Subject: Right-angle gearbox for our robot joints

We build medium-size industrial robots and need a sealed right-angle cycloidal pinwheel reducer, supplied without a motor. The motor has to hang beside the joint, because there is no room behind it. We expect to take 800 a year.

The ratio is 51 with the housing fixed. Rated output is 180 N m at 3,000 rpm input, with 500 N m when accelerating and a rare 800 N m in an emergency stop. The input may reach 4,000 rpm. The output must carry the arm without an outside bearing: 6.5 kN radially at its face, or 8.2 kN axially. We need backlash of 6 arcminutes or less, tilting stiffness of at least 200 N m per arcminute, and 5,000 hours at rated load and speed.

It must fit within 175 mm along the output axis, 155 mm across and 165 mm along the motor axis, and weigh under 8 kg. It works in dust and oil mist, in any position, and is never regreased.

Our parts are fixed:
- Arm housing: 115 H7 bore, with the output face 45 mm ahead of the mounting face. There are 24 places on a 126 mm circle, alternately M6 threads and M6 clearance, with 8 H7 dowel holes instead of threads at two opposite places.
- Driven link: it needs eight M10 threads on a 55 mm circle, one 8 H7 dowel hole between two of them, and a 26 H7 centring bore at least 10 mm deep.
- Motor: 80 mm square servo, 70 mm pilot, four M6 on a 90 mm circle, plain 19 k6 shaft 35 to 40 mm long.

This is a premium product. We pay for accuracy, but not for tooling that our volume can't repay. Your usual shop should suit: sheet metal, welding, milling, turning, gear cutting, broaching, grinding and heat treatment, with foundries, moulders, platers and bearing suppliers outside.

---

**Where to turn the corner**

I start with torque. At rated load the motor gives 180 / 51 / 0.8 = 4.4 N m, taking 80% efficiency as an estimate. At 500 N m it gives 12.3 N m. The 800 N m comes only in an emergency stop, when the motor brakes and the losses help it, so it takes 800 × 0.8 / 51 = 12.5 N m. A bevel pair after the reduction would carry the full 500 N m. Before it, the pair carries 12.3 N m, so the corner goes at the input.

A 1:1 spiral bevel pair of module 2 with 20 teeth is enough in bending. At its mean radius of 17 mm the tooth force is 12.3 / 0.017 = 0.72 kN. On 8.5 mm of face, with a normal module of 1.4 mm and a form factor of about 3, that is 3 × 720 / (8.5 × 1.4) = 180 MPa at the tooth root, against some 300 MPa that case-hardened teeth endure when loaded both ways. Both gears are 16MnCr5, milled, case hardened and lapped as a pair.

The simple layout puts the driven gear on the eccentric shaft. That shaft already runs in two bearings in the turning carrier, and a third one in the angle housing would fight them. So the gear gets its own double row bearing, and a splined quill floats between gear and shaft and takes up 0.1 mm of offset. It also lets the angle stage be shimmed and roll-tested alone on the bench. The cost is backlash: 0.04 mm of play at 5.6 mm radius, at two ends, is 0.0143 rad, or 0.96 arcminute after the reduction.

**Two discs, not one**

Ratio 51 means 51 lobes and 52 ring pins. The arm's 115 mm bore leaves room for a 92 mm pin circle with a row of screws outside it. With 0.7 mm eccentricity the curtate ratio is 52 × 0.7 / 46 = 0.79. At 0.9 mm it would pass 1 and the lobe curve would loop.

I compare one wide disc with two opposed ones. With two, each passes 90 N m. The force across the crank is 90 / (0.0007 × 51) = 2.5 kN, and with the push of the output pins I estimate 4 kN in all. The opposed forces leave only a couple on the shaft bearings: 4 kN × 10.8 / 30.7 = 1.4 kN each. One disc would put 8 kN across the shaft, 4 kN on each bearing, and a 13.2 kN bearing would last about 300 hours. So there are two discs, 9 mm wide, 180 degrees apart, with an acetal ring between them.

The cams run in caged rollers, 33 kN each: (33 / 4)^(10/3) million turns is 6,300 hours at 3,000 rpm. The two 32904 taper bearings pass 9,000 hours. Bronze washers between cams and bearings guide the cages and set the shaft's end play.

The ring pins are bought 3 mm needle rollers in half-round grooves, broached in one stroke. I leave the 42CrMo4 case unhardened. At 500 N m the worst pin carries about 540 N per disc, and over 9 × 3 mm of groove that is 20 MPa, against a yield of about 500 MPa.

**Carrying the arm on one row of rollers**

A pair of 80 × 100 × 10 ball bearings would take 20 mm of length. It would also leave 7.5 mm of radius inside the arm's bore for screws, seals and walls. A single row of crossed rollers takes 8.5 mm of length and carries load in every direction. I use 44 rollers of 6 mm on an 85 mm circle and grind the inner race straight into the output flange.

Under 8.2 kN axially half of them work: 8,200 / (22 × 0.707) = 527 N each. Under 6.5 kN radially the worst roller sees 4 × 6,500 / (44 × 0.707) = 0.84 kN, plus about 0.27 kN because the load acts 13.5 mm ahead of the row. With preload I estimate a contact pressure near 2 GPa, half of what hardened bearing steel stands at rest.

The outer race is split between two rings so that the rollers can go in. The front ring's joint face is ground until the track is 0.006 mm under the rollers. Sixteen M4 screws run through both rings into the case. Four shorter ones hold the rings together alone, so the bearing can be closed and checked by its turning torque first. The gearing's reaction goes from the ring pins straight into the case and its mounting flange, so these screws don't carry it.

**Taking the creep out of the discs**

Eight hollow carrier pins of 10 mm on a 66 mm circle pass through 14 mm disc holes, with two hardened sleeves on each. At 500 N m the worst pin takes 4 × 250 / (8 × 0.033) = 3.8 kN from a disc. Treated as a cantilever, 4.6 mm from its seat, it sees 3,790 × 4.6 / 89 = 196 MPa. The rear flange hangs on the pins alone, so each pin also brings a share of the rear disc's torque forward: 250 / (8 × 0.033) = 950 N over a 20 mm span held at both ends adds 950 × 10 / 89 = 107 MPa. That makes about 300 MPa, and 480 MPa at 800 N m, against a core yield near 600 MPa. The screw's clamping force of about 10 kN adds 10,000 / 55 = 180 MPa, which passes that yield at 800 N m. So the pins must grow to 11 mm, and the sleeves and disc holes by 1 mm with them, which brings the sum to about 490 MPa. The notch at the seat and fatigue must still be added before release. An M5 screw through each pin draws both carrier flanges onto its ends.

**Motor side**

The pinion is cut on a hollow shaft that takes the 19 mm motor shaft. A slit hub and a clamp ring with one M5 screw grip it, so no key is needed: at a friction of 0.1, 12.5 N m takes 12.5 / (4 × 0.1 × 0.0095) = 3.3 kN of screw force, and class 12.9 gives about 10 kN. The screw is reached through a plugged hole in the adapter. The ring is drilled for balance at 4,000 rpm. A matched pair of 71906 bearings, closed by a locknut, carries the pinion.

The bearings of each gear slide into the elbow between two shims. The inner shim sets the mesh and the outer one fills the rest.

**How it is made at 800 a year**

Rings, flanges and shafts are turned from bar or tube, and hardened races and seats are ground. For the elbow I consider a casting, but both bores and both spigots would need machining anyway, and a pattern or die has little to save at this volume. It is milled from 6061-T6 billet, and the adapter is turned from the same alloy. In steel these two would add nearly 2 kg and break the mass limit.

Two steps go to a gear specialist: form grinding the lobes after the quench, and lapping the bevel pairs.

**Keeping the grease in**

Three lip seals close the unit: 78 × 92 with a dust lip at the output, one on the eccentric shaft inside the centring bore, and one at the input. The last two run at up to about 4,000 rpm and are FKM. Every housing joint has a 1 mm O-ring. There are no cables or hoses.

**Assembly and service**

The crossed roller bearing is closed first. Then come the front disc, the eccentric shaft, the spacer, the rear disc and the rear flange. Timing holes of 3 and 4 mm clock the discs. The case goes over them, and each ring pin slides in from behind.

The angle stage is built separately and its cover screwed to the elbow from inside. It then goes over the quill and is held by five M4 screws. There is none at the bottom, where the adapter blocks the key. About 60 g of grease goes in for life. Service means changing the unit. The motor comes off once its four flange screws are out and the clamp screw is loosened through its plugged hole. Its brake leaves with it and the arm could drop, as it would with the unit out, so the arm must hang from a hoist or rest on a stand before any of these screws, or those at the link and arm housing, is touched. This is the first step in the service manual, which comes with every unit. The hoist or stand is workshop equipment and no part of the reducer.

**Check against the brief**

- Ratio 51: met.
- 180 N m: not fully shown; pressure on the lobes and bevel flanks is still to be worked out. 500 N m: open until the pins' notch and fatigue are worked out. 800 N m: not met until the pins are 11 mm thick. The whole unit is to be tested.
- 4,000 rpm: seals and heating to be tested. Rated running loses about 280 W. Some 0.1 m² of skin at 10 W/m²K would run 280 K above the air, so continuous duty fails unless the arm draws the heat off. That path must be worked out, and the buyer asked for the duty cycle.
- 6.5 kN radial, 8.2 kN axial: met by calculation, near 2 GPa against 4.
- Backlash, 6 arcminutes: up to 5.0 on paper, to be measured. Sleeves give about 1.0, quill 0.96 and bevel pair 0.27; lobes at 1.16 and bearings at 1.6 are estimates.
- Tilting stiffness, 200 N m per arcminute: estimated near 260 at 300 N m, to be tested.
- 5,000 hours: the cam bearings reach 6,300 and the taper bearings 9,000 by calculation. The first rests on the estimated 4 kN and falls short at 4.3 kN, so that force needs a proper sum, as does the life of the gear and input bearings. The life of the bevel teeth, of the pin grooves, of the main bearing under the arm's load, and of grease and seals is to be tested.
- Size: met, at 156 × 140 × 148.5 mm against 175 × 155 × 165.
- Mass under 8 kg: met, at about 7 kg.
- Sealing in any position: to be tested.
- Arm, link and motor interfaces: met; the centring bore is 13.5 mm deep to its seal.
- Cost: not costed; before release this must show whether 800 a year repay the groove broach.

Some weak spots stay open. Low backlash depends on picking pins and sleeves by size. The cam bearings and output seal are special sizes. The gearing doesn't lock itself, so the motor needs a brake, which the buyer has yet to confirm, and the drive must limit torque to 500 N m except in an emergency stop. One setting won't do, because the losses help the motor to brake: 12.3 N m would then put 12.3 × 51 / 0.8 = 784 N m on the output. So the operating manual sets the motor's limit at 12.3 N m when driving and 500 × 0.8 / 51 = 7.8 N m when braking. Only an emergency stop may raise the second, to 800 × 0.8 / 51 = 12.5 N m. These limits rest on the estimated 80% efficiency and are to be corrected once it is measured.

design.py (build123d, millimetres) builds the pieces and their assembly, and ends with product, the parts list, where each made piece names the folder of its shop programs. Its other words: bodies: what moves as one, the first standing still; joins: how the copies of a body hold; joints: a tree, each at 0 in the pose drawn; flexible: thin and springy; couples: gears, screws, belts and cables; order: each copy with the way it comes from, and how far; show: about six seconds of the product at work; stands: false if it is held, hung or bolted down; mounted: what a wall, door or bench holds; part_of: the larger machine; yearly: how many are made in a year; spec: the ratings, loads, sizes and flows of such a product; lead: screwed in along its way; tools: tool points with their payload. Part 1 of 2:

FILE: design.py
"""Right-angle cycloidal pinwheel reducer, ratio 51, 180 N m, for an 80 mm servo motor."""

import math

from build123d import *


# ---- Axes. Sizes that end in _AT are measured back from the output face.
AXIS_HEIGHT = 78.5  # output axis above the motor face
INPUT_AT = 116  # input axis
OUTPUT_ANGLE = -6.5  # where the output's dowel hole stands, from the top

# ---- Edges and fits
EDGE, LEAD = 0.3, 0.5  # broken edge, lead-in chamfer
ROOT_R = 0.5  # inside corners of the hardened rings
PLAY = 0.04  # on the diameter of turned pilots and slip fits
GRADE = 0.004  # play of the ground pilots and of the sleeves, which are sorted in steps of 0.002 and picked to fit
PRESS = 0.02
FLOAT = 0.1  # end play
POINT_ANGLE = 140  # of the drills
PITCH = {4: 0.7, 5: 0.8, 6: 1, 10: 1.5}  # ISO metric coarse
CLEARANCE = {4: 4.3, 5: 5.5, 6: 6.6}  # ISO 273
COUNTERBORE = {4: 7.5, 5: 9.5}
CAP_SCREW = {4: (7, 3), 5: (8.5, 4)}  # ISO 4762: head, key
CORD, GLAND_WIDTH, GLAND_DEPTH = 1, 1.3, 0.8  # O-rings and their steps

# ---- Housing stack
COLLAR_AT, FRONT_RING_AT, BEARING_RING_AT, CASE_AT = 1.5, 7.5, 16, 25.5
PILOT_AT, FLANGE_AT, COVER_AT, COVER_BACK_AT = 40, 45, 56.5, 70.5
COLLAR_D, BODY_D, PILOT_D, FLANGE_D = 96, 113, 115, 140  # the pilot is h7
SPIGOT_D = 96  # centres the rings, case and cover on each other
SCREW_CIRCLE, CASE_SCREW = 105, 4
LONG_SCREWS, LONG_SCREW_ANGLE, LONG_SCREW_L = 16, 15, 25  # through both rings into the case
SHORT_SCREWS, SHORT_SCREW_L = 4, 16  # hold the two rings together
SHORT_SCREW_ANGLE = LONG_SCREW_ANGLE - 1.5 * 360 / LONG_SCREWS
CASE_THREAD_L = 9
MOUNT_CIRCLE, MOUNT_SCREW, MOUNT_HOLES = 126, 6, 12  # twelve tapped holes, and ten plain ones and two dowel holes between them
MOUNT_DOWEL_D, MOUNT_DOWEL_ANGLES = 8, (135, 315)  # H7, for ISO 8734 dowels
MOUNT_PLAIN_ANGLES = [(k + 0.5) * 360 / MOUNT_HOLES for k in range(MOUNT_HOLES)]
SCALLOP_D = 14  # room for the mounting bolts' heads
COVER_SCREW_ANGLES = (0, 60, 120, 240, 300)  # none at the bottom, where the adapter is in the key's way
COVER_SCREWS, COVER_SCREW_L, COVER_SCREW_SINK = len(COVER_SCREW_ANGLES), 16, 4.5
COVER_ROOM_D, COVER_ROOM_AT, COVER_BORE = 84, 66.5, 44

# ---- Output flange
OUTPUT_D, OUTPUT_BORE = 78, 26  # the bore is H7
FACE_GROOVE_ID, FACE_GROOVE_OD, FACE_GROOVE_DEPTH, FACE_GROOVE_R = 69, 75, 1, 0.5
OUTPUT_CIRCLE, OUTPUT_SCREW, OUTPUT_HOLES, OUTPUT_THREAD_L, OUTPUT_COUNTERSINK = 55, 10, 8, 15, 11.5
OUTPUT_DOWEL_D, OUTPUT_DOWEL_L = 8, 10  # H7, for an ISO 8734 dowel
OUTPUT_SEAL = (OUTPUT_D, 92, FRONT_RING_AT - COLLAR_AT)  # shaft, housing, width
CENTRE_SEAL_AT, CENTRE_LIP_D, CENTRE_LIP_L = 13.5, 23, 1  # the lip behind the seal leaves 2 free before the taper bearing's cage

# ---- Crossed roller bearing
RACE_AT, RACE_CIRCLE, RACE_GAP = 13.5, 85, 1.6
ROLLER_D, ROLLER_L, ROLLERS = 6, 5.8, 44
RACE_PRELOAD = 0.006  # the front ring's joint face is ground until the track is this much under the rollers; checked by the turning torque
RACE_HALF = (ROLLER_D - RACE_PRELOAD) / math.sqrt(2)  # middle of the square track to a corner
RACE_FLANK = RACE_HALF - RACE_GAP / 2
RACE_RELIEF_W, RACE_RELIEF_D = 1.1, 76
RACE_SHOULDER_AT = 8.5

# ---- Cycloid stage
# Backlash at the output is 5 arcminutes at most
RING_PINS, PIN_CIRCLE, RING_PIN_D, RING_PIN_L = 52, 92, 3, 19.8
GROOVE_D, RING_PIN_PLAY = RING_PIN_D, 0.002  # the pins are picked to suit the discs, and spin in their grooves
LOBES = RING_PINS - 1  # also the ratio
ECCENTRIC = 0.7
PROFILE_RELIEF = 0.004  # of the form-ground lobes
LOBE_BREAKS = (11, 25, 44, 105, 142)  # where one arc of the flank passes into the next; they keep to the cycloid within 0.0005
DISC_W, SPACER_W, SPACER_ID, SPACER_OD = 9, 1.6, 79.5, 88  # the acetal grows 0.5 when hot
TIMING_CIRCLE, TIMING_ANGLE, TIMING_HOLES = 74, 22.5, (3, 4)  # opposite each other; the rear disc's large hole lies over the front disc's small one
STAGE_AT = 33.5
STAGE_W = 2 * (DISC_W + 2 * FLOAT) + SPACER_W
STAGE_BACK_AT = STAGE_AT + STAGE_W
DISC_AT = (STAGE_AT + FLOAT, STAGE_BACK_AT - FLOAT - DISC_W)
CRANK_ANGLE = -OUTPUT_ANGLE * LOBES

# ---- Cam bearings: caged rollers that run on the cams and in the discs
# 180 N m puts 4 kN on each; 33 kN gives 6,300 hours at 3,000 rpm
CAM_D, CAM_ROLLER_D, CAM_ROLLERS = 32, 7, 16
CAM_PLAY = 0.012  # on the diameter: the shaft may run 20 K warmer than the discs
CAGE_RIM, CAGE_WALL, CAGE_BAR = 0.7, 5.5, 1.2
DISC_BORE, CAGE_W = CAM_D + 2 * CAM_ROLLER_D, DISC_W + 2 * CAGE_RIM
CAMS_AT, CAMS_BACK_AT = STAGE_AT - CAGE_RIM, STAGE_BACK_AT + CAGE_RIM
CAM_NECK_D, CAM_NECK_W = 30, 1.3
CAM_W = (CAMS_BACK_AT - CAMS_AT - CAM_NECK_W) / 2
WASHER_D, WASHER_W = 40, 0.8  # they guide the cages, and are lapped to leave the shaft 0.02 of end play
CAGE_ROOM_D = 48

# ---- Carrier: a screw through each hollow pin draws both flanges onto the pin's ends
CARRIER_PINS, CARRIER_CIRCLE, CARRIER_PIN_D = 8, 66, 10
FRONT_SEAT_L, REAR_SEAT_L, REAR_SEAT_D = 12, 5, CARRIER_PIN_D + PRESS / 2
CARRIER_PIN_L = FRONT_SEAT_L + STAGE_W + REAR_SEAT_L
CARRIER_SCREW, CARRIER_SCREW_L, CARRIER_SCREW_SINK, CARRIER_THREAD_L = 5, 45, 5, 7.5
DISC_HOLE_D = 14
SLEEVE_OD, SLEEVE_ID = DISC_HOLE_D - 2 * ECCENTRIC - GRADE / 2, CARRIER_PIN_D + PRESS + 2 * GRADE  # it rolls in the disc, and slides on its pin
SLEEVE_L = STAGE_W / 2 - FLOAT
REAR_FLANGE_D, REAR_FLANGE_W, REAR_HUB_D, REAR_HUB_W = 82, 12, 42, 15.5

# ---- Bearings
# Bore, outside, width, outer ring's width; the opposed cams put 1.4 kN on each, and 13.2 kN gives 9,600 hours
SHAFT_BEARING = (20, 37, 12, 9)  # taper roller 32904
TAPER_ROLLER_D, TAPER_ROLLER_L, TAPER_ROLLERS, TAPER_CIRCLE, TAPER_MIDDLE, TAPER_ANGLE = 4, 8, 18, 28.5, 5.5, 10.5
# Bore, outside, width, ball, balls in a row, rows from the face
GEAR_BEARING = (25, 47, 16, 5.5, 14, (4.5, 11.5))  # double row angular contact 3005
INPUT_BEARING = (30, 47, 9, 4.8, 18, (4.5,))  # 71906, a matched pair back to back
BEARING_SHOULDER_D = 33
K5 = 0.01  # bearing seats on shafts are ground this much over
SHAFT_BEARING_SEAT = SHAFT_BEARING[1] - PRESS  # tolerance class N6; the elbow's seats are H6, and its bearings slide in
SEAL_GRIP = 0.2  # ISO 6194: a seal's rubber case is this much over its bore
GEAR_CLIP = (23.9, 3, 4.4)  # DIN 471 25 x 1.2: groove, band, lug
CLAMP_CLIP = (22, 2.9, 4.3)  # DIN 471 23 x 1.2
CLIP_W, CLIP_GROOVE_W = 1.2, 1.3

# ---- Eccentric shaft: it runs in the carrier's two bearings only
JOURNAL_D = SHAFT_BEARING[0]
SHAFT_AT, SHAFT_BORE, SHAFT_BORE_L = 15, 14, 8
CENTRE_SEAL = (JOURNAL_D, OUTPUT_BORE, 4)
FRONT_BEARING_AT = CAMS_AT - WASHER_W - SHAFT_BEARING[2]
SHAFT_END_AT = CAMS_BACK_AT + WASHER_W + SHAFT_BEARING[2]
UNDERCUT_W, UNDERCUT = 2, 0.3  # wheel run-outs

# ---- Quill: it floats in involute splines in the shaft and the gear, and takes up 0.1 of offset between them
SPLINE_MODULE, SPLINE_TEETH, SPLINE_ANGLE, SPLINE_PLAY = 0.8, 14, 25, 0.04
SPLINE_D = SPLINE_MODULE * SPLINE_TEETH
QUILL_D, QUILL_ROOT_D, QUILL_WAIST_D = SPLINE_D + 2 * SPLINE_MODULE, SPLINE_D - 2.5 * SPLINE_MODULE, 9
QUILL_L, QUILL_GAP = 36, 1  # to each socket's floor
SOCKET_D, SOCKET_ROOT_D, SOCKET_L, SOCKET_LEAD = 10.5, 13.2, 10, 1
CHIP_ROOM_D, CHIP_ROOM_W = 14, 1.1  # a groove at each socket's floor, for the broach
BROACHED_L = SOCKET_L - SOCKET_LEAD - CHIP_ROOM_W / 2
QUILL_AT = SHAFT_END_AT - SOCKET_L + QUILL_GAP

# ---- Spiral bevel pair, 1 : 1, contact ratio 2.3; lengths are measured from the cones' apex
MODULE, TEETH, FACE_SHARE = 2, 20, 0.3
ADDENDUM, DEDENDUM, BACKLASH = 1.6, 2, 0.08
PRESSURE_ANGLE, SPIRAL_ANGLE = 20, 35
CROWN = 0.015  # relief at both ends of a tooth, and at its tip
PITCH_R = MODULE * TEETH / 2
CONE_L = PITCH_R * math.sqrt(2)
GEAR_FRONT, GEAR_BACK = 15.5, 23
# A shim lies on each side of each gear's bearing, and slips over the teeth; the inner one sets the mesh, the outer one fills the rest
SHIM_ID, SHIM_W = 43, 1.5
GEAR_SHOULDER, GEAR_SHOULDER_D, GEAR_END = 26.5, 31, 46
PINION_SHOULDER = GEAR_BACK + SHIM_W
SEAT_END = GEAR_SHOULDER + GEAR_BEARING[2] + SHIM_W  # here the cover and the adapter bear on the outer shims
GEAR_SOCKET_FLOOR = QUILL_AT + QUILL_L + QUILL_GAP - INPUT_AT

# ---- Input shaft; sizes that end in _Z are heights above the motor face
INPUT_D = INPUT_BEARING[0]
UPPER_BEARING_Z = AXIS_HEIGHT - PINION_SHOULDER - INPUT_BEARING[2]
LOWER_BEARING_Z, SEAT_END_Z = UPPER_BEARING_Z - INPUT_BEARING[2], AXIS_HEIGHT - SEAT_END
NUT_D, NUT_W, NUT_PITCH, NUT_SLOTS, NUT_SLOT_W, NUT_SLOT_DEPTH, NUT_SLOT_R = 39, 6, 1, 4, 5, 2, 1.1
NUT_Z = LOWER_BEARING_Z - NUT_W
THREAD_RELIEF_D, THREAD_RELIEF_Z = 28.4, 34.5
INPUT_SEAL, INPUT_SEAL_Z, SEAL_LAND_Z = (28, 40, 7), 22.5, 25  # DIN 3760
MOTOR_SHAFT_D, MOTOR_SHAFT_Z = 19, 42  # a servo shaft 19 k6 up to 40 long
MOTOR_BORE = MOTOR_SHAFT_D + 0.025  # F6: the shaft slides in by hand
CLAMP_Z, CLAMP_OFFSET = 13.5, 18
CLAMP_ID, CLAMP_OD, CLAMP_W, CLAMP_GAP = 23, 50, 12, 2
CLAMP_RECESS_D, CLAMP_RECESS_L = 26, 2  # goes over the hub's step; upside down, the ring would cover its circlip's groove
CLAMP_FACE_Z = CLAMP_Z - CLAMP_W / 2
HUB_Z, HUB_STEP_D, HUB_STEP_Z = 4.5, 25, CLAMP_FACE_Z + CLAMP_W - CLAMP_RECESS_L + FLOAT
SLIT_W, SLIT_L = 2, 18  # the hub's slits run 5 past the ring's grip, and stop short of the seal
CLAMP_SCREW, CLAMP_SCREW_L, CLAMP_SEAT, CLAMP_THREAD_L = 5, 16, 8, 9.5
BALANCE_D, BALANCE_CIRCLE, BALANCE_ANGLES = 6.5, 38, (5, 40)  # with its screw, the ring is balanced to ISO 21940-11 G6.3 at 4,000 rpm

# ---- Elbow and motor adapter
ELBOW_W, ELBOW_BALL_D, ELBOW_BEVEL = 80, 117, 21  # the 45 degree face lies ELBOW_BEVEL from the axes' crossing
ELBOW_AT = INPUT_AT - ELBOW_W / 2
ELBOW_PILOT_D, GEAR_ROOM_D, GEAR_ROOM_END = 55, 44, 3.5
ELBOW_SPIGOT_D, SPIGOT_END = ELBOW_PILOT_D - 2 * PLAY, SEAT_END - 2 * FLOAT  # one at the neck and one at the front
ELBOW_CIRCLE, ELBOW_SCREW = 66, 5
ELBOW_SCREWS, ELBOW_SCREW_ANGLE, ELBOW_SCREW_L, ELBOW_SCREW_SINK, ELBOW_THREAD_L = 6, 30, 16, 5, 13
FACE_RING_D = 74  # this O-ring lies outside the elbow screws, whose holes open into the grease
ADAPTER_SCREWS, ADAPTER_SCREW_L, ADAPTER_SCREW_Z, NECK_THREAD_L = 4, 35, 12, 10
ADAPTER_COUNTERBORE = 9
ADAPTER_H = AXIS_HEIGHT - ELBOW_W / 2
ADAPTER_CORNER_D, ADAPTER_CORNER_H = 105, 16
ADAPTER_W = ELBOW_W + FLOAT  # the flats stay just clear of the turned collar
MOTOR_PILOT_D, MOTOR_PILOT_L = 70, 4  # 80 mm servo flange: pilot 70 H7, 4 x M6 on 90
MOTOR_CIRCLE, MOTOR_SCREW, MOTOR_SCREWS, MOTOR_THREAD_L = 90, 6, 4, 12
CLAMP_ROOM_D, CLAMP_ROOM_Z, SEAL_LIP_D, NUT_ROOM_D = 54, 20, 36, 42
PLUG_D, PLUG_L, KEY_HOLE_D = 17, 5, 11


# ---- Half sections. A wall is a row of corners (diameter, z) or (diameter, z, chamfer), with z rising;
# a negative chamfer is a radius.
def gland(d, z, way):
    """A pilot bore's mouth at z with the step for an O-ring; the bore runs the given way from it."""
    corners = [(d + 2 * GLAND_WIDTH, z), (d + 2 * GLAND_WIDTH, z + way * GLAND_DEPTH), (d, z + way * GLAND_DEPTH, EDGE)]
    return corners[::way]


def from_face(start, corners):
    """The corners with z counted from a piece's own front face."""
    return [(c[0], c[1] - start, *c[2:]) for c in corners]


OUTPUT_OUTSIDE = [(OUTPUT_D, 0, LEAD), (OUTPUT_D, RACE_SHOULDER_AT, -ROOT_R), (RACE_CIRCLE - RACE_GAP, RACE_SHOULDER_AT, EDGE), (RACE_CIRCLE - RACE_GAP, STAGE_AT, LEAD)]
OUTPUT_RACE = [(RACE_CIRCLE - RACE_GAP, RACE_AT - RACE_FLANK), (RACE_CIRCLE - 2 * RACE_HALF, RACE_AT), (RACE_CIRCLE - RACE_GAP, RACE_AT + RACE_FLANK)]
CENTRE_LIP_AT = CENTRE_SEAL_AT + CENTRE_SEAL[2]
OUTPUT_INSIDE = [
    (OUTPUT_BORE, 0, EDGE), (OUTPUT_BORE, CENTRE_LIP_AT), (CENTRE_LIP_D, CENTRE_LIP_AT), (CENTRE_LIP_D, CENTRE_LIP_AT + CENTRE_LIP_L),
    (BEARING_SHOULDER_D, CENTRE_LIP_AT + CENTRE_LIP_L), (BEARING_SHOULDER_D, FRONT_BEARING_AT), (SHAFT_BEARING_SEAT, FRONT_BEARING_AT),
    (SHAFT_BEARING_SEAT, CAMS_AT - WASHER_W - LEAD, LEAD), (CAGE_ROOM_D, CAMS_AT - WASHER_W - LEAD), (CAGE_ROOM_D, STAGE_AT, EDGE)]
FACE_GROOVE = [(FACE_GROOVE_OD, 0), (FACE_GROOVE_OD, FACE_GROOVE_DEPTH, -FACE_GROOVE_R)], [(FACE_GROOVE_ID, 0), (FACE_GROOVE_ID, FACE_GROOVE_DEPTH, -FACE_GROOVE_R)]

FRONT_RING_OUTSIDE = from_face(COLLAR_AT, [(COLLAR_D, COLLAR_AT, EDGE), (COLLAR_D, FRONT_RING_AT, -ROOT_R), (BODY_D, FRONT_RING_AT, LEAD), (BODY_D, BEARING_RING_AT, EDGE)])
FRONT_RING_RACE = from_face(COLLAR_AT, [(RACE_CIRCLE + RACE_GAP, RACE_AT - RACE_FLANK), (RACE_CIRCLE + 2 * (RACE_HALF - FLOAT), RACE_AT - FLOAT)])
FRONT_RING_INSIDE = [
    *from_face(COLLAR_AT, [(OUTPUT_SEAL[1], COLLAR_AT, EDGE), (OUTPUT_SEAL[1], FRONT_RING_AT, -ROOT_R), (RACE_CIRCLE + RACE_GAP, FRONT_RING_AT)]),
    *FRONT_RING_RACE,
    *from_face(COLLAR_AT, [(SPIGOT_D, RACE_AT - FLOAT, -ROOT_R), *gland(SPIGOT_D, BEARING_RING_AT, -1)])]

BEARING_RING_START = RACE_AT + FLOAT
BEARING_RING_OUTSIDE = from_face(BEARING_RING_START, [
    (SPIGOT_D - GRADE, BEARING_RING_START, LEAD), (SPIGOT_D - GRADE, BEARING_RING_AT, -ROOT_R), (BODY_D, BEARING_RING_AT, EDGE),
    (BODY_D, CASE_AT, EDGE), (SPIGOT_D - GRADE, CASE_AT, -ROOT_R), (SPIGOT_D - GRADE, STAGE_AT - FLOAT, LEAD)])
BEARING_RING_RACE = from_face(BEARING_RING_START, [(RACE_CIRCLE + 2 * (RACE_HALF - FLOAT), BEARING_RING_START), (RACE_CIRCLE + RACE_GAP, RACE_AT + RACE_FLANK)])
BEARING_RING_INSIDE = [*BEARING_RING_RACE, (RACE_CIRCLE + RACE_GAP, STAGE_AT - FLOAT - BEARING_RING_START, EDGE)]

CASE_OUTSIDE = from_face(CASE_AT, [
    (BODY_D, CASE_AT, EDGE), (BODY_D, PILOT_AT), (PILOT_D, PILOT_AT, LEAD), (PILOT_D, FLANGE_AT, -ROOT_R), (FLANGE_D, FLANGE_AT, LEAD), (FLANGE_D, COVER_AT, LEAD)])
CASE_INSIDE = from_face(CASE_AT, [
    *gland(SPIGOT_D, CASE_AT, 1), (SPIGOT_D, STAGE_AT), (PIN_CIRCLE, STAGE_AT), (PIN_CIRCLE, STAGE_BACK_AT), (SPIGOT_D, STAGE_BACK_AT), *gland(SPIGOT_D, COVER_AT, -1)])

COVER_START = STAGE_BACK_AT + FLOAT
COVER_OUTSIDE = from_face(COVER_START, [
    (SPIGOT_D - PLAY, COVER_START, EDGE), (SPIGOT_D - PLAY, COVER_AT), (PILOT_D, COVER_AT, EDGE), (PILOT_D, COVER_BACK_AT, EDGE), (ELBOW_W, COVER_BACK_AT), (ELBOW_W, ELBOW_AT, EDGE)])
COVER_INSIDE = from_face(COVER_START, [
    (COVER_ROOM_D, COVER_START, EDGE), (COVER_ROOM_D, COVER_ROOM_AT), (COVER_BORE, COVER_ROOM_AT, LEAD), (COVER_BORE, INPUT_AT - SEAT_END),
    (ELBOW_PILOT_D, INPUT_AT - SEAT_END), (ELBOW_PILOT_D, ELBOW_AT, LEAD)])

REAR_FLANGE_OUTSIDE = [(REAR_FLANGE_D, 0, LEAD), (REAR_FLANGE_D, REAR_FLANGE_W, LEAD), (REAR_HUB_D, REAR_FLANGE_W), (REAR_HUB_D, REAR_HUB_W, LEAD)]
REAR_FLANGE_INSIDE = from_face(STAGE_BACK_AT, [
    (CAGE_ROOM_D, STAGE_BACK_AT, EDGE), (CAGE_ROOM_D, CAMS_BACK_AT + WASHER_W + LEAD), (SHAFT_BEARING_SEAT, CAMS_BACK_AT + WASHER_W + LEAD, LEAD),
    (SHAFT_BEARING_SEAT, SHAFT_END_AT), (BEARING_SHOULDER_D, SHAFT_END_AT), (BEARING_SHOULDER_D, STAGE_BACK_AT + REAR_HUB_W, EDGE)])

SHAFT_L = SHAFT_END_AT - SHAFT_AT
CAMS = [(ECCENTRIC, CAMS_AT - SHAFT_AT), (-ECCENTRIC, CAMS_BACK_AT - CAM_W - SHAFT_AT)]  # throw, start
SHAFT_OUTSIDE = [
    (JOURNAL_D + K5, 0, LEAD), (JOURNAL_D + K5, CAMS[0][1] + CAM_W), (CAM_NECK_D, CAMS[0][1] + CAM_W), (CAM_NECK_D, CAMS[1][1]),
    (JOURNAL_D + K5, CAMS[1][1]), (JOURNAL_D + K5, SHAFT_L, LEAD)]
SOCKET = [  # from its floor
    (SOCKET_D, 0), (CHIP_ROOM_D, SOCKET_LEAD), (CHIP_ROOM_D, SOCKET_LEAD + CHIP_ROOM_W), (SOCKET_D, 2 * SOCKET_LEAD + CHIP_ROOM_W),
    (SOCKET_D, SOCKET_L - SOCKET_LEAD), (CHIP_ROOM_D, SOCKET_L)]
SHAFT_SOCKET = from_face(SOCKET_L - SHAFT_L, SOCKET)
SHAFT_GROOVES = [(JOURNAL_D - 2 * UNDERCUT, start - SHAFT_AT, WASHER_W) for start in (CAMS_AT - WASHER_W, CAMS_BACK_AT)]  # diameter, start, width

QUILL_OUTSIDE = [
    (QUILL_D, 0, LEAD), (QUILL_D, SOCKET_L), (QUILL_WAIST_D, SOCKET_L + UNDERCUT_W), (QUILL_WAIST_D, QUILL_L - SOCKET_L - UNDERCUT_W),
    (QUILL_D, QUILL_L - SOCKET_L), (QUILL_D, QUILL_L, LEAD)]

TIP_R, TIP_DEPTH = PITCH_R + ADDENDUM / math.sqrt(2), PITCH_R - ADDENDUM / math.sqrt(2)  # the teeth's outer corner
TOE = 1 - FACE_SHARE
BEVEL_BLANK = [(2 * (2 * PITCH_R - GEAR_BACK), -GEAR_BACK), (2 * TIP_R, -TIP_DEPTH), (2 * TOE * TIP_R, -TOE * TIP_DEPTH)]
BEVEL_DISH = [(2 * (2 * TOE * PITCH_R - GEAR_FRONT), -GEAR_FRONT), BEVEL_BLANK[-1]]
GEAR_OUTSIDE = [(GEAR_BEARING[0] + K5, -GEAR_END, LEAD), (GEAR_BEARING[0] + K5, -GEAR_SHOULDER), (GEAR_SHOULDER_D, -GEAR_SHOULDER), (GEAR_SHOULDER_D, -GEAR_BACK), *BEVEL_BLANK]
GEAR_SOCKET = [(CHIP_ROOM_D, -GEAR_END, LEAD), *[(d, GEAR_SOCKET_FLOOR - z) for d, z in reversed(SOCKET)], (0, GEAR_SOCKET_FLOOR)]
GEAR_INSIDE = [*GEAR_SOCKET, (0, -GEAR_FRONT), *BEVEL_DISH]
GEAR_GROOVES = [(GEAR_CLIP[0], -GEAR_SHOULDER - GEAR_BEARING[2] - CLIP_GROOVE_W, CLIP_GROOVE_W), (GEAR_BEARING[0] - 2 * UNDERCUT, -GEAR_SHOULDER - UNDERCUT_W, UNDERCUT_W)]

PINION_END = HUB_Z - AXIS_HEIGHT
PINION_OUTSIDE = [
    *from_face(AXIS_HEIGHT, [
        (CLAMP_ID - PLAY / 2, HUB_Z, EDGE), (CLAMP_ID - PLAY / 2, HUB_STEP_Z), (HUB_STEP_D, HUB_STEP_Z), (HUB_STEP_D, HUB_Z + SLIT_L), (INPUT_SEAL[0], SEAL_LAND_Z),
        (INPUT_SEAL[0], NUT_Z - NUT_PITCH), (INPUT_D, NUT_Z), (INPUT_D, THREAD_RELIEF_Z), (INPUT_D + K5, THREAD_RELIEF_Z)]),
    (INPUT_D + K5, -PINION_SHOULDER), (BEVEL_BLANK[0][0], -PINION_SHOULDER), *BEVEL_BLANK]
PINION_BORE = from_face(AXIS_HEIGHT, [(MOTOR_BORE, HUB_Z, LEAD), (MOTOR_BORE, MOTOR_SHAFT_Z), (0, MOTOR_SHAFT_Z)])
PINION_INSIDE = [*PINION_BORE, (0, -GEAR_FRONT), *BEVEL_DISH]
PINION_GROOVES = [
    (CLAMP_CLIP[0], CLAMP_FACE_Z - CLIP_GROOVE_W - AXIS_HEIGHT, CLIP_GROOVE_W), (THREAD_RELIEF_D, THREAD_RELIEF_Z - AXIS_HEIGHT, UNDERCUT_W),
    (INPUT_D - 2 * UNDERCUT, -PINION_SHOULDER - UNDERCUT_W, UNDERCUT_W)]

ADAPTER_OUTSIDE = [
    (ADAPTER_CORNER_D, 0, EDGE), (ADAPTER_CORNER_D, ADAPTER_CORNER_H), (ELBOW_W, ADAPTER_CORNER_H + (ADAPTER_CORNER_D - ELBOW_W) / 2), (ELBOW_W, ADAPTER_H, EDGE)]
ADAPTER_INSIDE = [
    (MOTOR_PILOT_D, 0, LEAD), (MOTOR_PILOT_D, MOTOR_PILOT_L), (CLAMP_ROOM_D, MOTOR_PILOT_L, LEAD), (CLAMP_ROOM_D, CLAMP_ROOM_Z), (SEAL_LIP_D, CLAMP_ROOM_Z),
    (SEAL_LIP_D, INPUT_SEAL_Z), (INPUT_SEAL[1], INPUT_SEAL_Z), (INPUT_SEAL[1], INPUT_SEAL_Z + INPUT_SEAL[2], LEAD), (NUT_ROOM_D, INPUT_SEAL_Z + INPUT_SEAL[2]),
    (NUT_ROOM_D, SEAT_END_Z, LEAD), (ELBOW_PILOT_D, SEAT_END_Z), *gland(ELBOW_PILOT_D, ADAPTER_H, -1)]
ELBOW_NECK_BORE = [(INPUT_BEARING[1], -SPIGOT_END, LEAD), (INPUT_BEARING[1], SHIM_W - PINION_SHOULDER), (GEAR_ROOM_D, SHIM_W - PINION_SHOULDER), (GEAR_ROOM_D, -GEAR_ROOM_END)]
ELBOW_FRONT_BORE = [(GEAR_BEARING[1], -SPIGOT_END, LEAD), (GEAR_BEARING[1], SHIM_W - GEAR_SHOULDER), (GEAR_ROOM_D, SHIM_W - GEAR_SHOULDER), (GEAR_ROOM_D, -GEAR_ROOM_END)]
ELBOW_SPIGOT = [(ELBOW_SPIGOT_D, -SPIGOT_END, LEAD), (ELBOW_SPIGOT_D, -ELBOW_W / 2)]


def wall(d, length, chamfer_size=EDGE):
    return [(d, 0, chamfer_size), (d, length, chamfer_size)]


WASHER_WALLS = wall(WASHER_D, WASHER_W, 0), wall(JOURNAL_D + FLOAT, WASHER_W, 0)
SPACER_WALLS = wall(SPACER_OD, SPACER_W, 0), wall(SPACER_ID, SPACER_W, 0)
SLEEVE_WALLS = wall(SLEEVE_OD, SLEEVE_L), wall(SLEEVE_ID, SLEEVE_L)
CARRIER_PIN_WALLS = wall(CARRIER_PIN_D + PRESS, CARRIER_PIN_L, LEAD), wall(CLEARANCE[CARRIER_SCREW], CARRIER_PIN_L, 0)
SHIM_WALLS = wall(INPUT_BEARING[1] - FLOAT, SHIM_W, 0), wall(SHIM_ID, SHIM_W, 0)
NUT_WALLS = wall(NUT_D, NUT_W, LEAD), wall(INPUT_D, NUT_W, 0)
CLAMP_WALLS = wall(CLAMP_OD, CLAMP_W, LEAD), [*wall(CLAMP_ID, CLAMP_W - CLAMP_RECESS_L), (CLAMP_RECESS_D, CLAMP_W - CLAMP_RECESS_L), (CLAMP_RECESS_D, CLAMP_W, EDGE)]


def outline(outside, inside):
    """The closed half section between two walls, as (radius, z), with its chamfers."""
    corners = [*outside, *(c for c in reversed(inside) if c not in outside)]
    places, points = [Vector(c[0] / 2, c[1]) for c in corners], []
    for k, (corner, place) in enumerate(zip(corners, places)):
        size = corner[2] if len(corner) > 2 else 0
        neighbours = places[k - 1], places[(k + 1) % len(places)]
        points += [place + (n - place).normalized() * size for n in neighbours] if size > 0 else [place]
    return [(p.X, p.Y) for p in points]


def half_section(outside, inside=None):
    inside = inside or [(0, outside[0][1]), (0, outside[-1][1])]
    with BuildSketch(Plane.XZ) as sketch:
        with BuildLine():
            Polyline(*outline(outside, inside), close=True)
        make_face()
        for d, z, size in (c for c in (*outside, *inside) if len(c) > 2 and c[2] < 0):
            fillet(sketch.vertices().sort_by_distance((d / 2, z, 0))[0], -size)
    return sketch.sketch


def bore_section(corners):
    """The room inside a blind bore whose mouth is its first corner."""
    return half_section(corners) if len(corners[0]) < 3 else half_section([(corners[0][0] + 2 * corners[0][2], corners[0][1]), (corners[0][0], corners[0][1] + corners[0][2]), *corners[1:]])


def groove_section(d, start, width, depth=4):
    return half_section([(d + 2 * depth, start), (d + 2 * depth, start + width)], [(d, start), (d, start + width)])


def point_length(d):
    return d / 2 / math.tan(math.radians(POINT_ANGLE / 2))


def drilled_depth(size, thread_length):
    return thread_length + 2.5 * PITCH[size]


def mouth(size):
    return size + PITCH[size] * 2 / 3


def tapped_hole(size, length, countersink=None):
    """A countersunk blind thread, down from z = 0."""
    core, depth, countersink = size - PITCH[size], drilled_depth(size, length), countersink or mouth(size)
    corners = [(0, -depth - point_length(core)), (core, -depth), (core, -length), (size, -length), (size, (size - countersink) / 2), (countersink, 0)]
    with BuildPart() as hole:
        revolve(half_section(corners, [(0, 0)]), Axis.Z)
    return hole.part


def seat_hole(d, depth, chamfer_size=EDGE):
    """A flat-bottomed hole with a lead-in, down from z = 0."""
    with BuildPart() as hole:
        revolve(half_section([(d, -depth), (d, -chamfer_size), (d + 2 * chamfer_size, 0)]), Axis.Z)
    return hole.part


def chamfered_hole(d, length):
    """A through hole with a lead-in at each end, up from z = 0."""
    with BuildPart() as hole:
        revolve(half_section([(d + 2 * EDGE, 0), (d, EDGE), (d, length - EDGE), (d + 2 * EDGE, length)]), Axis.Z)
    return hole.part


def top(z):
    return Plane.XY.offset(z)


def underside(z):
    return Plane((0, 0, z), x_dir=(1, 0, 0), z_dir=(0, 0, -1))


def polar(circle, angles):
    return [(circle / 2 * math.cos(math.radians(a)), circle / 2 * math.sin(math.radians(a))) for a in angles]


def spaced(count, start=0):
    return [start + k * 360 / count for k in range(count)]


def on_underside(z, points):
    return [Location((x, y, z), (180, 0, 0)) for x, y in points]


OUTPUT_POINTS = polar(OUTPUT_CIRCLE, spaced(OUTPUT_HOLES, 180 / OUTPUT_HOLES))
OUTPUT_DOWEL_POINTS = polar(OUTPUT_CIRCLE, [0])
CARRIER_POINTS = polar(CARRIER_CIRCLE, spaced(CARRIER_PINS))
LONG_POINTS = polar(SCREW_CIRCLE, spaced(LONG_SCREWS, LONG_SCREW_ANGLE))
SHORT_POINTS = polar(SCREW_CIRCLE, spaced(SHORT_SCREWS, SHORT_SCREW_ANGLE))
COVER_POINTS = polar(SCREW_CIRCLE, COVER_SCREW_ANGLES)
RING_PIN_POINTS = polar(PIN_CIRCLE, spaced(RING_PINS))
TIMING_POINTS = polar(TIMING_CIRCLE, spaced(2, TIMING_ANGLE))
MOUNT_TAPPED_POINTS = polar(MOUNT_CIRCLE, spaced(MOUNT_HOLES))
MOUNT_PLAIN_POINTS = polar(MOUNT_CIRCLE, [a for a in MOUNT_PLAIN_ANGLES if a not in MOUNT_DOWEL_ANGLES])
MOUNT_DOWEL_POINTS = polar(MOUNT_CIRCLE, MOUNT_DOWEL_ANGLES)
MOUNT_HOLE_SETS = [(MOUNT_SCREW, MOUNT_TAPPED_POINTS), (CLEARANCE[MOUNT_SCREW], MOUNT_PLAIN_POINTS), (MOUNT_DOWEL_D, MOUNT_DOWEL_POINTS)]
BALANCE_POINTS = polar(BALANCE_CIRCLE, BALANCE_ANGLES)
ELBOW_POINTS = polar(ELBOW_CIRCLE, spaced(ELBOW_SCREWS, ELBOW_SCREW_ANGLE))
ADAPTER_POINTS = polar(ELBOW_CIRCLE, spaced(ADAPTER_SCREWS))
MOTOR_POINTS = polar(MOTOR_CIRCLE, spaced(MOTOR_SCREWS, 45))


# ---- Cycloid stage
def make_output_flange():
    with BuildPart() as flange:
        revolve(half_section(OUTPUT_OUTSIDE, OUTPUT_INSIDE), Axis.Z)
        revolve(half_section(OUTPUT_RACE[::2], OUTPUT_RACE), Axis.Z, mode=Mode.SUBTRACT)  # inner race
        revolve(groove_section(RACE_RELIEF_D, RACE_AT - RACE_RELIEF_W / 2, RACE_RELIEF_W), Axis.Z, mode=Mode.SUBTRACT)
        revolve(half_section(*FACE_GROOVE), Axis.Z, mode=Mode.SUBTRACT)
        rims = flange.edges().filter_by(GeomType.CIRCLE).group_by(Axis.Z)[0]
        chamfer([rim for rim in rims if round(2 * rim.radius) in (FACE_GROOVE_ID, FACE_GROOVE_OD)], EDGE)
        with Locations(*on_underside(0, OUTPUT_POINTS)):
            add(tapped_hole(OUTPUT_SCREW, OUTPUT_THREAD_L, OUTPUT_COUNTERSINK), mode=Mode.SUBTRACT)
        with Locations(*on_underside(0, OUTPUT_DOWEL_POINTS)):
            add(seat_hole(OUTPUT_DOWEL_D, OUTPUT_DOWEL_L), mode=Mode.SUBTRACT)
        with Locations(top(STAGE_AT)), Locations(*CARRIER_POINTS):
            add(seat_hole(CARRIER_PIN_D, FRONT_SEAT_L), mode=Mode.SUBTRACT)
        with Locations(top(STAGE_AT - FRONT_SEAT_L)), Locations(*CARRIER_POINTS):
            add(tapped_hole(CARRIER_SCREW, CARRIER_THREAD_L), mode=Mode.SUBTRACT)
    return flange.part


def make_front_ring():
    with BuildPart() as ring:
        revolve(half_section(FRONT_RING_OUTSIDE, FRONT_RING_INSIDE), Axis.Z)
        with Locations(*LONG_POINTS, *SHORT_POINTS):
            Hole(CLEARANCE[CASE_SCREW] / 2)
    return ring.part


def make_bearing_ring():
    with BuildPart() as ring:
        revolve(half_section(BEARING_RING_OUTSIDE, BEARING_RING_INSIDE), Axis.Z)
        with Locations(*LONG_POINTS):
            Hole(CLEARANCE[CASE_SCREW] / 2)
        with Locations(*SHORT_POINTS):
            Hole(CASE_SCREW / 2)
    return ring.part


def make_pin_case():
    with BuildPart() as case:
        revolve(half_section(CASE_OUTSIDE, CASE_INSIDE), Axis.Z)
        with Locations(*RING_PIN_POINTS):
            Hole(GROOVE_D / 2)
        for d, points in MOUNT_HOLE_SETS:
            with Locations(*on_underside(FLANGE_AT - CASE_AT, points)):
                add(seat_hole(d, COVER_AT - FLANGE_AT), mode=Mode.SUBTRACT)
        with Locations(*on_underside(0, LONG_POINTS)):
            add(tapped_hole(CASE_SCREW, CASE_THREAD_L), mode=Mode.SUBTRACT)
        with Locations(top(COVER_AT - CASE_AT)), Locations(*COVER_POINTS):
            add(tapped_hole(CASE_SCREW, CASE_THREAD_L), mode=Mode.SUBTRACT)
    return case.part


def make_rear_cover():
    with BuildPart() as cover:
        revolve(half_section(COVER_OUTSIDE, COVER_INSIDE), Axis.Z)
        with Locations(*polar(MOUNT_CIRCLE, MOUNT_PLAIN_ANGLES)):
            Hole(SCALLOP_D / 2)
        with Locations(top(COVER_BACK_AT - COVER_START)), Locations(*COVER_POINTS):
            CounterBoreHole(CLEARANCE[CASE_SCREW] / 2, COUNTERBORE[CASE_SCREW] / 2, COVER_SCREW_SINK)
        with Locations(*on_underside(COVER_ROOM_AT - COVER_START, ELBOW_POINTS)):
            CounterBoreHole(CLEARANCE[ELBOW_SCREW] / 2, COUNTERBORE[ELBOW_SCREW] / 2, ELBOW_SCREW_SINK)
    return cover.part


def lobe_point(phase):
    """The disc's edge: the path of a ring pin's centre, moved in by the pin's radius. One lobe takes 360 of phase, from root to root."""
    t, r, n = math.radians(phase) / LOBES, PIN_CIRCLE / 2, RING_PINS
    path = Vector(r * math.cos(t) - ECCENTRIC * math.cos(n * t), r * math.sin(t) - ECCENTRIC * math.sin(n * t))
    normal = Vector(r * math.cos(t) - ECCENTRIC * n * math.cos(n * t), r * math.sin(t) - ECCENTRIC * n * math.sin(n * t)).normalized()
    return path - normal * (RING_PIN_D / 2 + PROFILE_RELIEF)


def lobe_arcs(lobe):
    """Start, middle and end of the arcs that follow one lobe, from tip to tip."""
    phases = [360 * lobe + p for p in (*(-b for b in reversed(LOBE_BREAKS)), *LOBE_BREAKS, 360 - LOBE_BREAKS[-1])]
    return [[lobe_point(p) for p in (a, (a + b) / 2, b)] for a, b in zip(phases, phases[1:])]


def make_cycloid_disc():
    rim = Wire([Edge.make_three_point_arc(*arc) for lobe in range(LOBES) for arc in lobe_arcs(lobe)])
    with BuildPart() as disc:
        with BuildSketch():
            add(Face(rim))
            for d, point in zip(TIMING_HOLES, TIMING_POINTS):
                with Locations(point):
                    Circle(d / 2, mode=Mode.SUBTRACT)
        extrude(amount=DISC_W)
        for d, points in ((DISC_BORE, [(0, 0)]), (DISC_HOLE_D, CARRIER_POINTS)):
            with Locations(*points):
                add(chamfered_hole(d, DISC_W), mode=Mode.SUBTRACT)
    return disc.part


def make_disc_spacer():
    with BuildPart() as spacer:
        revolve(half_section(*SPACER_WALLS), Axis.Z)
    return spacer.part


def spline_flank(start_d, end_d, play=0):
    """Points up the involute flank of the spline tooth that lies on +x, as (diameter, angle)."""
    def involute(d):
        angle = math.acos(min(SPLINE_D * math.cos(math.radians(SPLINE_ANGLE)) / d, 1))
        return math.tan(angle) - angle

    diameters = [start_d + (end_d - start_d) * k / 7 for k in range(8)]
    return [(d, math.degrees(math.pi / SPLINE_TEETH / 2 - play / SPLINE_D + involute(SPLINE_D) - involute(d))) for d in diameters]


def spline_section(minor_d, major_d, play=0):
    left, right = ([polar(d, [side * angle])[0] for d, angle in spline_flank(minor_d, major_d, play)] for side in (1, -1))
    tooth = Wire([
        Edge.make_spline([Vector(p) for p in right]), Edge.make_three_point_arc(right[-1], (major_d / 2, 0), left[-1]),
        Edge.make_spline([Vector(p) for p in reversed(left)]), Edge.make_line(left[0], right[0])])
    with BuildSketch() as section:
        Circle(minor_d / 2)
        with PolarLocations(0, SPLINE_TEETH):
            add(Face(tooth))
    return section.sketch


def spline_socket(start):
    """What the broach takes, up from start."""
    with BuildPart() as socket:
        with BuildSketch(top(start)):
            add(spline_section(SOCKET_D - 2 * EDGE, SOCKET_ROOT_D))
        extrude(amount=BROACHED_L)
    return socket.part


def make_eccentric_shaft():
    with BuildPart() as shaft:
        revolve(half_section(SHAFT_OUTSIDE), Axis.Z)
        for groove in SHAFT_GROOVES:
            revolve(groove_section(*groove), Axis.Z, mode=Mode.SUBTRACT)
        for throw, start in CAMS:
            with BuildSketch(top(start)):
                with Locations((throw, 0)):
                    Circle((CAM_D - CAM_PLAY) / 2)
            extrude(amount=CAM_W)
        with Locations(underside(0)):
            add(seat_hole(SHAFT_BORE, SHAFT_BORE_L, LEAD), mode=Mode.SUBTRACT)
        revolve(half_section(SHAFT_SOCKET), Axis.Z, mode=Mode.SUBTRACT)
        add(spline_socket(SHAFT_L - BROACHED_L), mode=Mode.SUBTRACT)
    return shaft.part


def make_guide_washer():
    with BuildPart() as washer:
        revolve(half_section(*WASHER_WALLS), Axis.Z)
    return washer.part


def make_carrier_pin():
    with BuildPart() as pin:
        revolve(half_section(*CARRIER_PIN_WALLS), Axis.Z)
    return pin.part


def make_pin_sleeve():
    with BuildPart() as sleeve:
        revolve(half_section(*SLEEVE_WALLS), Axis.Z)
    return sleeve.part


def make_rear_flange():
    with BuildPart() as flange:
        revolve(half_section(REAR_FLANGE_OUTSIDE, REAR_FLANGE_INSIDE), Axis.Z)
        with Locations(*on_underside(0, CARRIER_POINTS)):
            add(seat_hole(REAR_SEAT_D, REAR_SEAT_L), mode=Mode.SUBTRACT)
        with Locations(top(REAR_FLANGE_W)), Locations(*CARRIER_POINTS):
            CounterBoreHole(CLEARANCE[CARRIER_SCREW] / 2, COUNTERBORE[CARRIER_SCREW] / 2, CARRIER_SCREW_SINK)
    return flange.part


# ---- Angle stage
def make_quill():
    with BuildPart() as quill:
        extrude(spline_section(QUILL_ROOT_D, QUILL_D + 2 * EDGE, SPLINE_PLAY), QUILL_L)
        revolve(half_section(QUILL_OUTSIDE), Axis.Z, mode=Mode.INTERSECT)
    return quill.part


def flank_point(share, height, side, hand):
    """A point on a tooth space's flank, a crowned spherical involute on a logarithmic spiral.
    share: 1 at the heel, TOE at the toe; height: above the pitch cone, as at the heel; side and hand: 1 or -1."""
    pitch_cone, middle = math.pi / 4, 1 - FACE_SHARE / 2
    transverse = math.atan(math.tan(math.radians(PRESSURE_ANGLE)) / math.cos(math.radians(SPIRAL_ANGLE)))
    base = math.asin(math.sin(pitch_cone) * math.cos(transverse))

    def involute(cone):
        return math.acos(math.cos(cone) / math.cos(base)) / math.sin(base) - math.acos(math.tan(base) / math.tan(cone))

    cone, length = pitch_cone + math.atan(height / CONE_L), share * math.hypot(CONE_L, height)
    relief = CROWN * (((share - middle) / (FACE_SHARE / 2)) ** 2 + (max(height, 0) / ADDENDUM) ** 2)
    half_space = math.pi / TEETH / 2 + (BACKLASH / 4 + relief / share) / PITCH_R + involute(cone) - involute(pitch_cone)
    spiral = math.tan(math.radians(SPIRAL_ANGLE)) / math.sin(pitch_cone) * math.log(length / CONE_L / middle)
    turn = hand * spiral + side * half_space
    return Vector(length * math.sin(cone) * math.cos(turn), length * math.sin(cone) * math.sin(turn), -length * math.cos(cone))


def tooth_space(hand):
    """One tooth space, lofted from toe to heel through flat sections."""
    def in_section(share, height, side):
        middle = flank_point(share, 0, 0, hand)
        for _ in range(8):
            point = flank_point(share, height, side, hand)
            share *= middle.dot(middle) / point.dot(middle)
        return point

    heights = [-DEDENDUM + k * (DEDENDUM + ADDENDUM + 0.5) / 6 for k in range(7)]
    sections = []
    for share in (TOE - 0.05 + k * (FACE_SHARE + 0.1) / 6 for k in range(7)):
        left, right = [[in_section(share, h, side) for h in heights] for side in (-1, 1)]
        edges = [Edge.make_spline(left), Edge.make_line(left[-1], right[-1]), Edge.make_spline(right[::-1]), Edge.make_line(right[0], left[0])]
        sections.append(Face(Wire(edges)))
    with BuildPart() as space:
        loft(sections)
    return space.part


GEAR_HAND, PINION_HAND = 1, -1


def make_bevel_gear():
    with BuildPart() as gear:
        revolve(half_section(GEAR_OUTSIDE, GEAR_INSIDE), Axis.Z)
        for groove in GEAR_GROOVES:
            revolve(groove_section(*groove), Axis.Z, mode=Mode.SUBTRACT)
        add(spline_socket(GEAR_SOCKET_FLOOR - SOCKET_L), mode=Mode.SUBTRACT)
        with PolarLocations(0, TEETH):
            add(tooth_space(GEAR_HAND), mode=Mode.SUBTRACT)
    return gear.part


def make_input_pinion():
    with BuildPart() as pinion:
        revolve(half_section(PINION_OUTSIDE, PINION_INSIDE), Axis.Z)
        for groove in PINION_GROOVES:
            revolve(groove_section(*groove), Axis.Z, mode=Mode.SUBTRACT)
        with BuildSketch(top(PINION_END)):  # slits for the clamp
            Rectangle(CLAMP_OD, SLIT_W)
            Rectangle(SLIT_W, CLAMP_OD)
        extrude(amount=SLIT_L, mode=Mode.SUBTRACT)
        with PolarLocations(0, TEETH):
            add(tooth_space(PINION_HAND), mode=Mode.SUBTRACT)
    return pinion.part


def make_mesh_shim():
    """Ground in steps of 0.02, and picked by the teeth's contact pattern and backlash."""
    with BuildPart() as shim:
        revolve(half_section(*SHIM_WALLS), Axis.Z)
    return shim.part


def make_locknut():
    """Closes the matched input bearings to their preload; set with thread locker."""
    with BuildPart() as nut:
        revolve(half_section(*NUT_WALLS), Axis.Z)
        with BuildSketch():
            with PolarLocations(NUT_D / 2, NUT_SLOTS):  # for a hook spanner
                RectangleRounded(2 * NUT_SLOT_DEPTH, NUT_SLOT_W, NUT_SLOT_R)
        extrude(amount=NUT_W, mode=Mode.SUBTRACT)
    return nut.part


def make_clamp_ring():
    with BuildPart() as ring:
        revolve(half_section(*CLAMP_WALLS), Axis.Z)
        with BuildSketch():
            Rectangle(CLAMP_OD, CLAMP_GAP, align=(Align.MAX, Align.CENTER))
            with Locations(*BALANCE_POINTS):
                Circle(BALANCE_D / 2)
        extrude(amount=CLAMP_W, mode=Mode.SUBTRACT)
        for start, d in ((CLAMP_SEAT, COUNTERBORE[CLAMP_SCREW]), (0, CLEARANCE[CLAMP_SCREW])):
            with BuildSketch(Plane.XZ.offset(start)):
                with Locations((-CLAMP_OFFSET, CLAMP_W / 2)):
                    Circle(d / 2)
            extrude(amount=CLAMP_OD / 2, mode=Mode.SUBTRACT)
        with Locations(Plane.XZ), Locations((-CLAMP_OFFSET, CLAMP_W / 2)):
            add(tapped_hole(CLAMP_SCREW, CLAMP_THREAD_L), mode=Mode.SUBTRACT)
    return ring.part


def make_elbow():
    """About the crossing of the two axes: the neck points down, the front toward -x."""
    half = ELBOW_W / 2
    front = Plane((-half, 0, 0), x_dir=(0, 0, 1), z_dir=(-1, 0, 0))
    with BuildSketch(Plane.YZ) as bend:
        Circle(half)
        Rectangle(ELBOW_W, half, align=(Align.CENTER, Align.MIN), mode=Mode.INTERSECT)
    with BuildPart() as elbow:
        Box(half, ELBOW_W, half, align=(Align.MAX, Align.CENTER, Align.MAX))
        extrude(bend.sketch, half, dir=(-1, 0, 0))  # round top
        revolve(bend.sketch, Axis.Y, 90)  # the bend, a quarter of a ball
        extrude(bend.sketch.rotate(Axis.Y, 90), half, dir=(0, 0, -1))  # round back
        Sphere(ELBOW_BALL_D / 2, mode=Mode.INTERSECT)
        split(bisect_by=Plane((0, 0, 0), z_dir=(1, 0, 1)).offset(ELBOW_BEVEL), keep=Keep.BOTTOM)
        revolve(half_section(ELBOW_SPIGOT), Axis.Z)
        revolve(Rot(0, 90, 0) * half_section(ELBOW_SPIGOT), Axis.X)
        revolve(bore_section(ELBOW_NECK_BORE), Axis.Z, mode=Mode.SUBTRACT)
        revolve(Rot(0, 90, 0) * bore_section(ELBOW_FRONT_BORE), Axis.X, mode=Mode.SUBTRACT)
        with BuildSketch(front):
            Circle(FACE_RING_D / 2 + GLAND_WIDTH)
            Circle(FACE_RING_D / 2, mode=Mode.SUBTRACT)
        extrude(amount=-GLAND_DEPTH, mode=Mode.SUBTRACT)
        with Locations(*on_underside(-half, ADAPTER_POINTS)):
            add(tapped_hole(ELBOW_SCREW, NECK_THREAD_L), mode=Mode.SUBTRACT)
        with Locations(front), Locations(*ELBOW_POINTS):
            add(tapped_hole(ELBOW_SCREW, ELBOW_THREAD_L), mode=Mode.SUBTRACT)
    return elbow.part

def make_motor_adapter():
    with BuildPart() as adapter:
        revolve(half_section(ADAPTER_OUTSIDE, ADAPTER_INSIDE), Axis.Z)
        with BuildSketch():
            Rectangle(ADAPTER_W, ADAPTER_W)
        extrude(amount=ADAPTER_H, mode=Mode.INTERSECT)
        with Locations(*on_underside(0, MOTOR_POINTS)):
            add(tapped_hole(MOTOR_SCREW, MOTOR_THREAD_L), mode=Mode.SUBTRACT)
        with Locations(*on_underside(0, ADAPTER_POINTS)):
            CounterBoreHole(CLEARANCE[ELBOW_SCREW] / 2, ADAPTER_COUNTERBORE / 2, ADAPTER_SCREW_Z)
        with Locations(Plane.XZ.offset(ADAPTER_W / 2)), Locations((-CLAMP_OFFSET, CLAMP_Z)):
            CounterBoreHole(KEY_HOLE_D / 2, PLUG_D / 2, PLUG_L, ELBOW_W / 2 - CLAMP_SEAT)
    return adapter.part


# ---- Bought parts
def make_cap_screw(size, length):
    head, key = CAP_SCREW[size]
    with BuildPart() as screw:
        revolve(half_section([(size, -length, 0.1 * size), (size, 0), (head, 0), (head, size, 0.1 * size)]), Axis.Z)
        with BuildSketch(top(size)):
            RegularPolygon(key / 2, 6, major_radius=False)
        extrude(amount=-0.55 * size, mode=Mode.SUBTRACT)
    return screw.part


def make_bearing_ring_of(size, outer):
    # An angular contact ring has one low shoulder; all are drawn with two
    bore, outside, width, ball, _, rows = size
    circle = (bore + outside) / 2
    walls = (wall(outside, width, LEAD), wall(circle + 0.6 * ball, width, 0)) if outer else (wall(circle - 0.6 * ball, width, 0), wall(bore, width))
    with BuildPart() as ring:
        revolve(half_section(*walls), Axis.Z)
        with Locations(*[(0, 0, row) for row in rows]):
            Torus(circle / 2, 0.505 * ball, mode=Mode.SUBTRACT)
    return ring.part


def make_bearing_balls(size):
    bore, outside, _, ball, count, rows = size
    circle = (bore + outside) / 2
    with BuildPart() as balls:
        revolve(groove_section(circle - 0.3 * ball, rows[0] + 0.1 * ball, 0.5 * ball + (rows[-1] - rows[0]) / 2, 0.3 * ball), Axis.Z)  # cage
        with Locations(*[(0, 0, row) for row in rows]), PolarLocations(circle / 2, count):
            Sphere(ball / 2)
    return balls.part


def taper_d(z, rollers):
    """The taper bearing's diameter at z, so many roller diameters out from the rollers' axes; z = 0 is the outer ring's back."""
    lean, apex = math.radians(TAPER_ANGLE), TAPER_CIRCLE / 2 / math.tan(math.radians(TAPER_ANGLE))
    return 2 * (apex + z - TAPER_MIDDLE) * math.tan(lean + rollers * 2 * math.atan(TAPER_ROLLER_D * math.sin(lean) / TAPER_CIRCLE))


def make_taper_outer_ring():
    _, outside, _, width = SHAFT_BEARING
    with BuildPart() as ring:
        revolve(half_section(wall(outside, width), [(taper_d(z, 0.502), z) for z in (0, width)]), Axis.Z)
    return ring.part


def make_taper_inner_ring():
    """With its rollers and cage."""
    bore, _, width, _ = SHAFT_BEARING
    low, high = TAPER_MIDDLE - TAPER_ROLLER_L / 2, TAPER_MIDDLE + TAPER_ROLLER_L / 2
    small_rib, large_rib, growth = taper_d(low, -0.35), taper_d(high, -0.1), taper_d(high, 0) / TAPER_CIRCLE - 1
    with BuildPart() as ring:
        race = [(small_rib, 0), (small_rib, low), (taper_d(low, -0.48), low), (taper_d(high, -0.48), high), (large_rib, high), (large_rib, width)]
        revolve(half_section(race, wall(bore, width)), Axis.Z)
        revolve(half_section(*[[(taper_d(z, out), z) for z in (low - 1, high + 1)] for out in (0.25, 0.1)]), Axis.Z)  # cage
        with PolarLocations(TAPER_CIRCLE / 2, TAPER_ROLLERS), Locations(Pos(0, 0, TAPER_MIDDLE) * Rot(0, TAPER_ANGLE, 0)):
            Cone(TAPER_ROLLER_D / 2 * (1 - growth), TAPER_ROLLER_D / 2 * (1 + growth), TAPER_ROLLER_L)
    return ring.part


def make_cam_bearing():
    """Rollers and cage, about the middle of the rollers."""
    circle = CAM_D + CAM_ROLLER_D
    with BuildPart() as unit:
        for start in (-CAGE_W / 2, DISC_W / 2):
            revolve(groove_section(circle - CAGE_WALL, start, CAGE_RIM, CAGE_WALL), Axis.Z)
        revolve(groove_section(circle + CAGE_WALL - 2 * CAGE_BAR, -DISC_W / 2, DISC_W, CAGE_BAR), Axis.Z)
        with PolarLocations(circle / 2, CAM_ROLLERS):
            Cylinder(CAM_ROLLER_D / 2, DISC_W)
    return unit.part


def make_roller(d, length):
    with BuildPart() as roller:
        Cylinder(d / 2, length)
        chamfer(roller.edges().filter_by(GeomType.CIRCLE), EDGE)
    return roller.part


def make_lip_seal(size, dust_lip=False):
    """The closed side lies on z = 0; the sprung lip faces the grease."""
    shaft, housing, width = size
    room = (housing + SEAL_GRIP - shaft) / 2
    shape = [(0.93, 0), (1, 0.1), (1, 0.9), (0.93, 1), (0.78, 1), (0.75, 0.3), (0.36, 0.3), (0.3, 0.5), (0.45, 0.6), (0.45, 0.8), (0.24, 0.92), (0, 0.72), (0.16, 0.3)]
    shape += [(0, 0.12), (0, 0.06), (0.16, 0.06), (0.2, 0.04), (0.5, 0.04), (0.53, 0)] if dust_lip else [(0.22, 0)]
    with BuildPart() as seal:
        with BuildSketch(Plane.XZ):
            with BuildLine():
                Polyline(*[(shaft / 2 + across * room, along * width) for across, along in shape], close=True)
            make_face()
        revolve(axis=Axis.Z)
    return seal.part


def make_o_ring(bore):
    with BuildPart() as ring:
        Torus((bore + CORD) / 2, CORD / 2)
    return ring.part


def make_circlip(size):
    groove, band, lug = size
    with BuildPart() as clip:
        with BuildSketch():
            with Locations((0, 0.2 * band)):
                Circle(groove / 2 + 0.8 * band)
            Rectangle(3 * lug, groove, align=(Align.CENTER, Align.MAX))
            Circle(groove / 2 + lug, mode=Mode.INTERSECT)
            Circle(groove / 2, mode=Mode.SUBTRACT)
            Rectangle(lug, groove, align=(Align.CENTER, Align.MAX), mode=Mode.SUBTRACT)
            with Locations(*[(side * lug, -math.sqrt((groove / 2 + lug / 2) ** 2 - lug**2)) for side in (-1, 1)]):
                Circle(1, mode=Mode.SUBTRACT)  # for the pliers
        extrude(amount=CLIP_W)
    return clip.part


def make_access_plug():
    """A cup whose closed face, on z = 0, lies flush with the adapter."""
    with BuildPart() as plug:
        revolve(half_section([(PLUG_D, 0, 0.2), (PLUG_D, 2), (PLUG_D + 0.4, 2.5), (PLUG_D, 3.5), (PLUG_D, PLUG_L, LEAD)], [(0, 0), (0, 2), (PLUG_D - 4, 2), (PLUG_D - 4, PLUG_L)]), Axis.Z)
    return plug.part
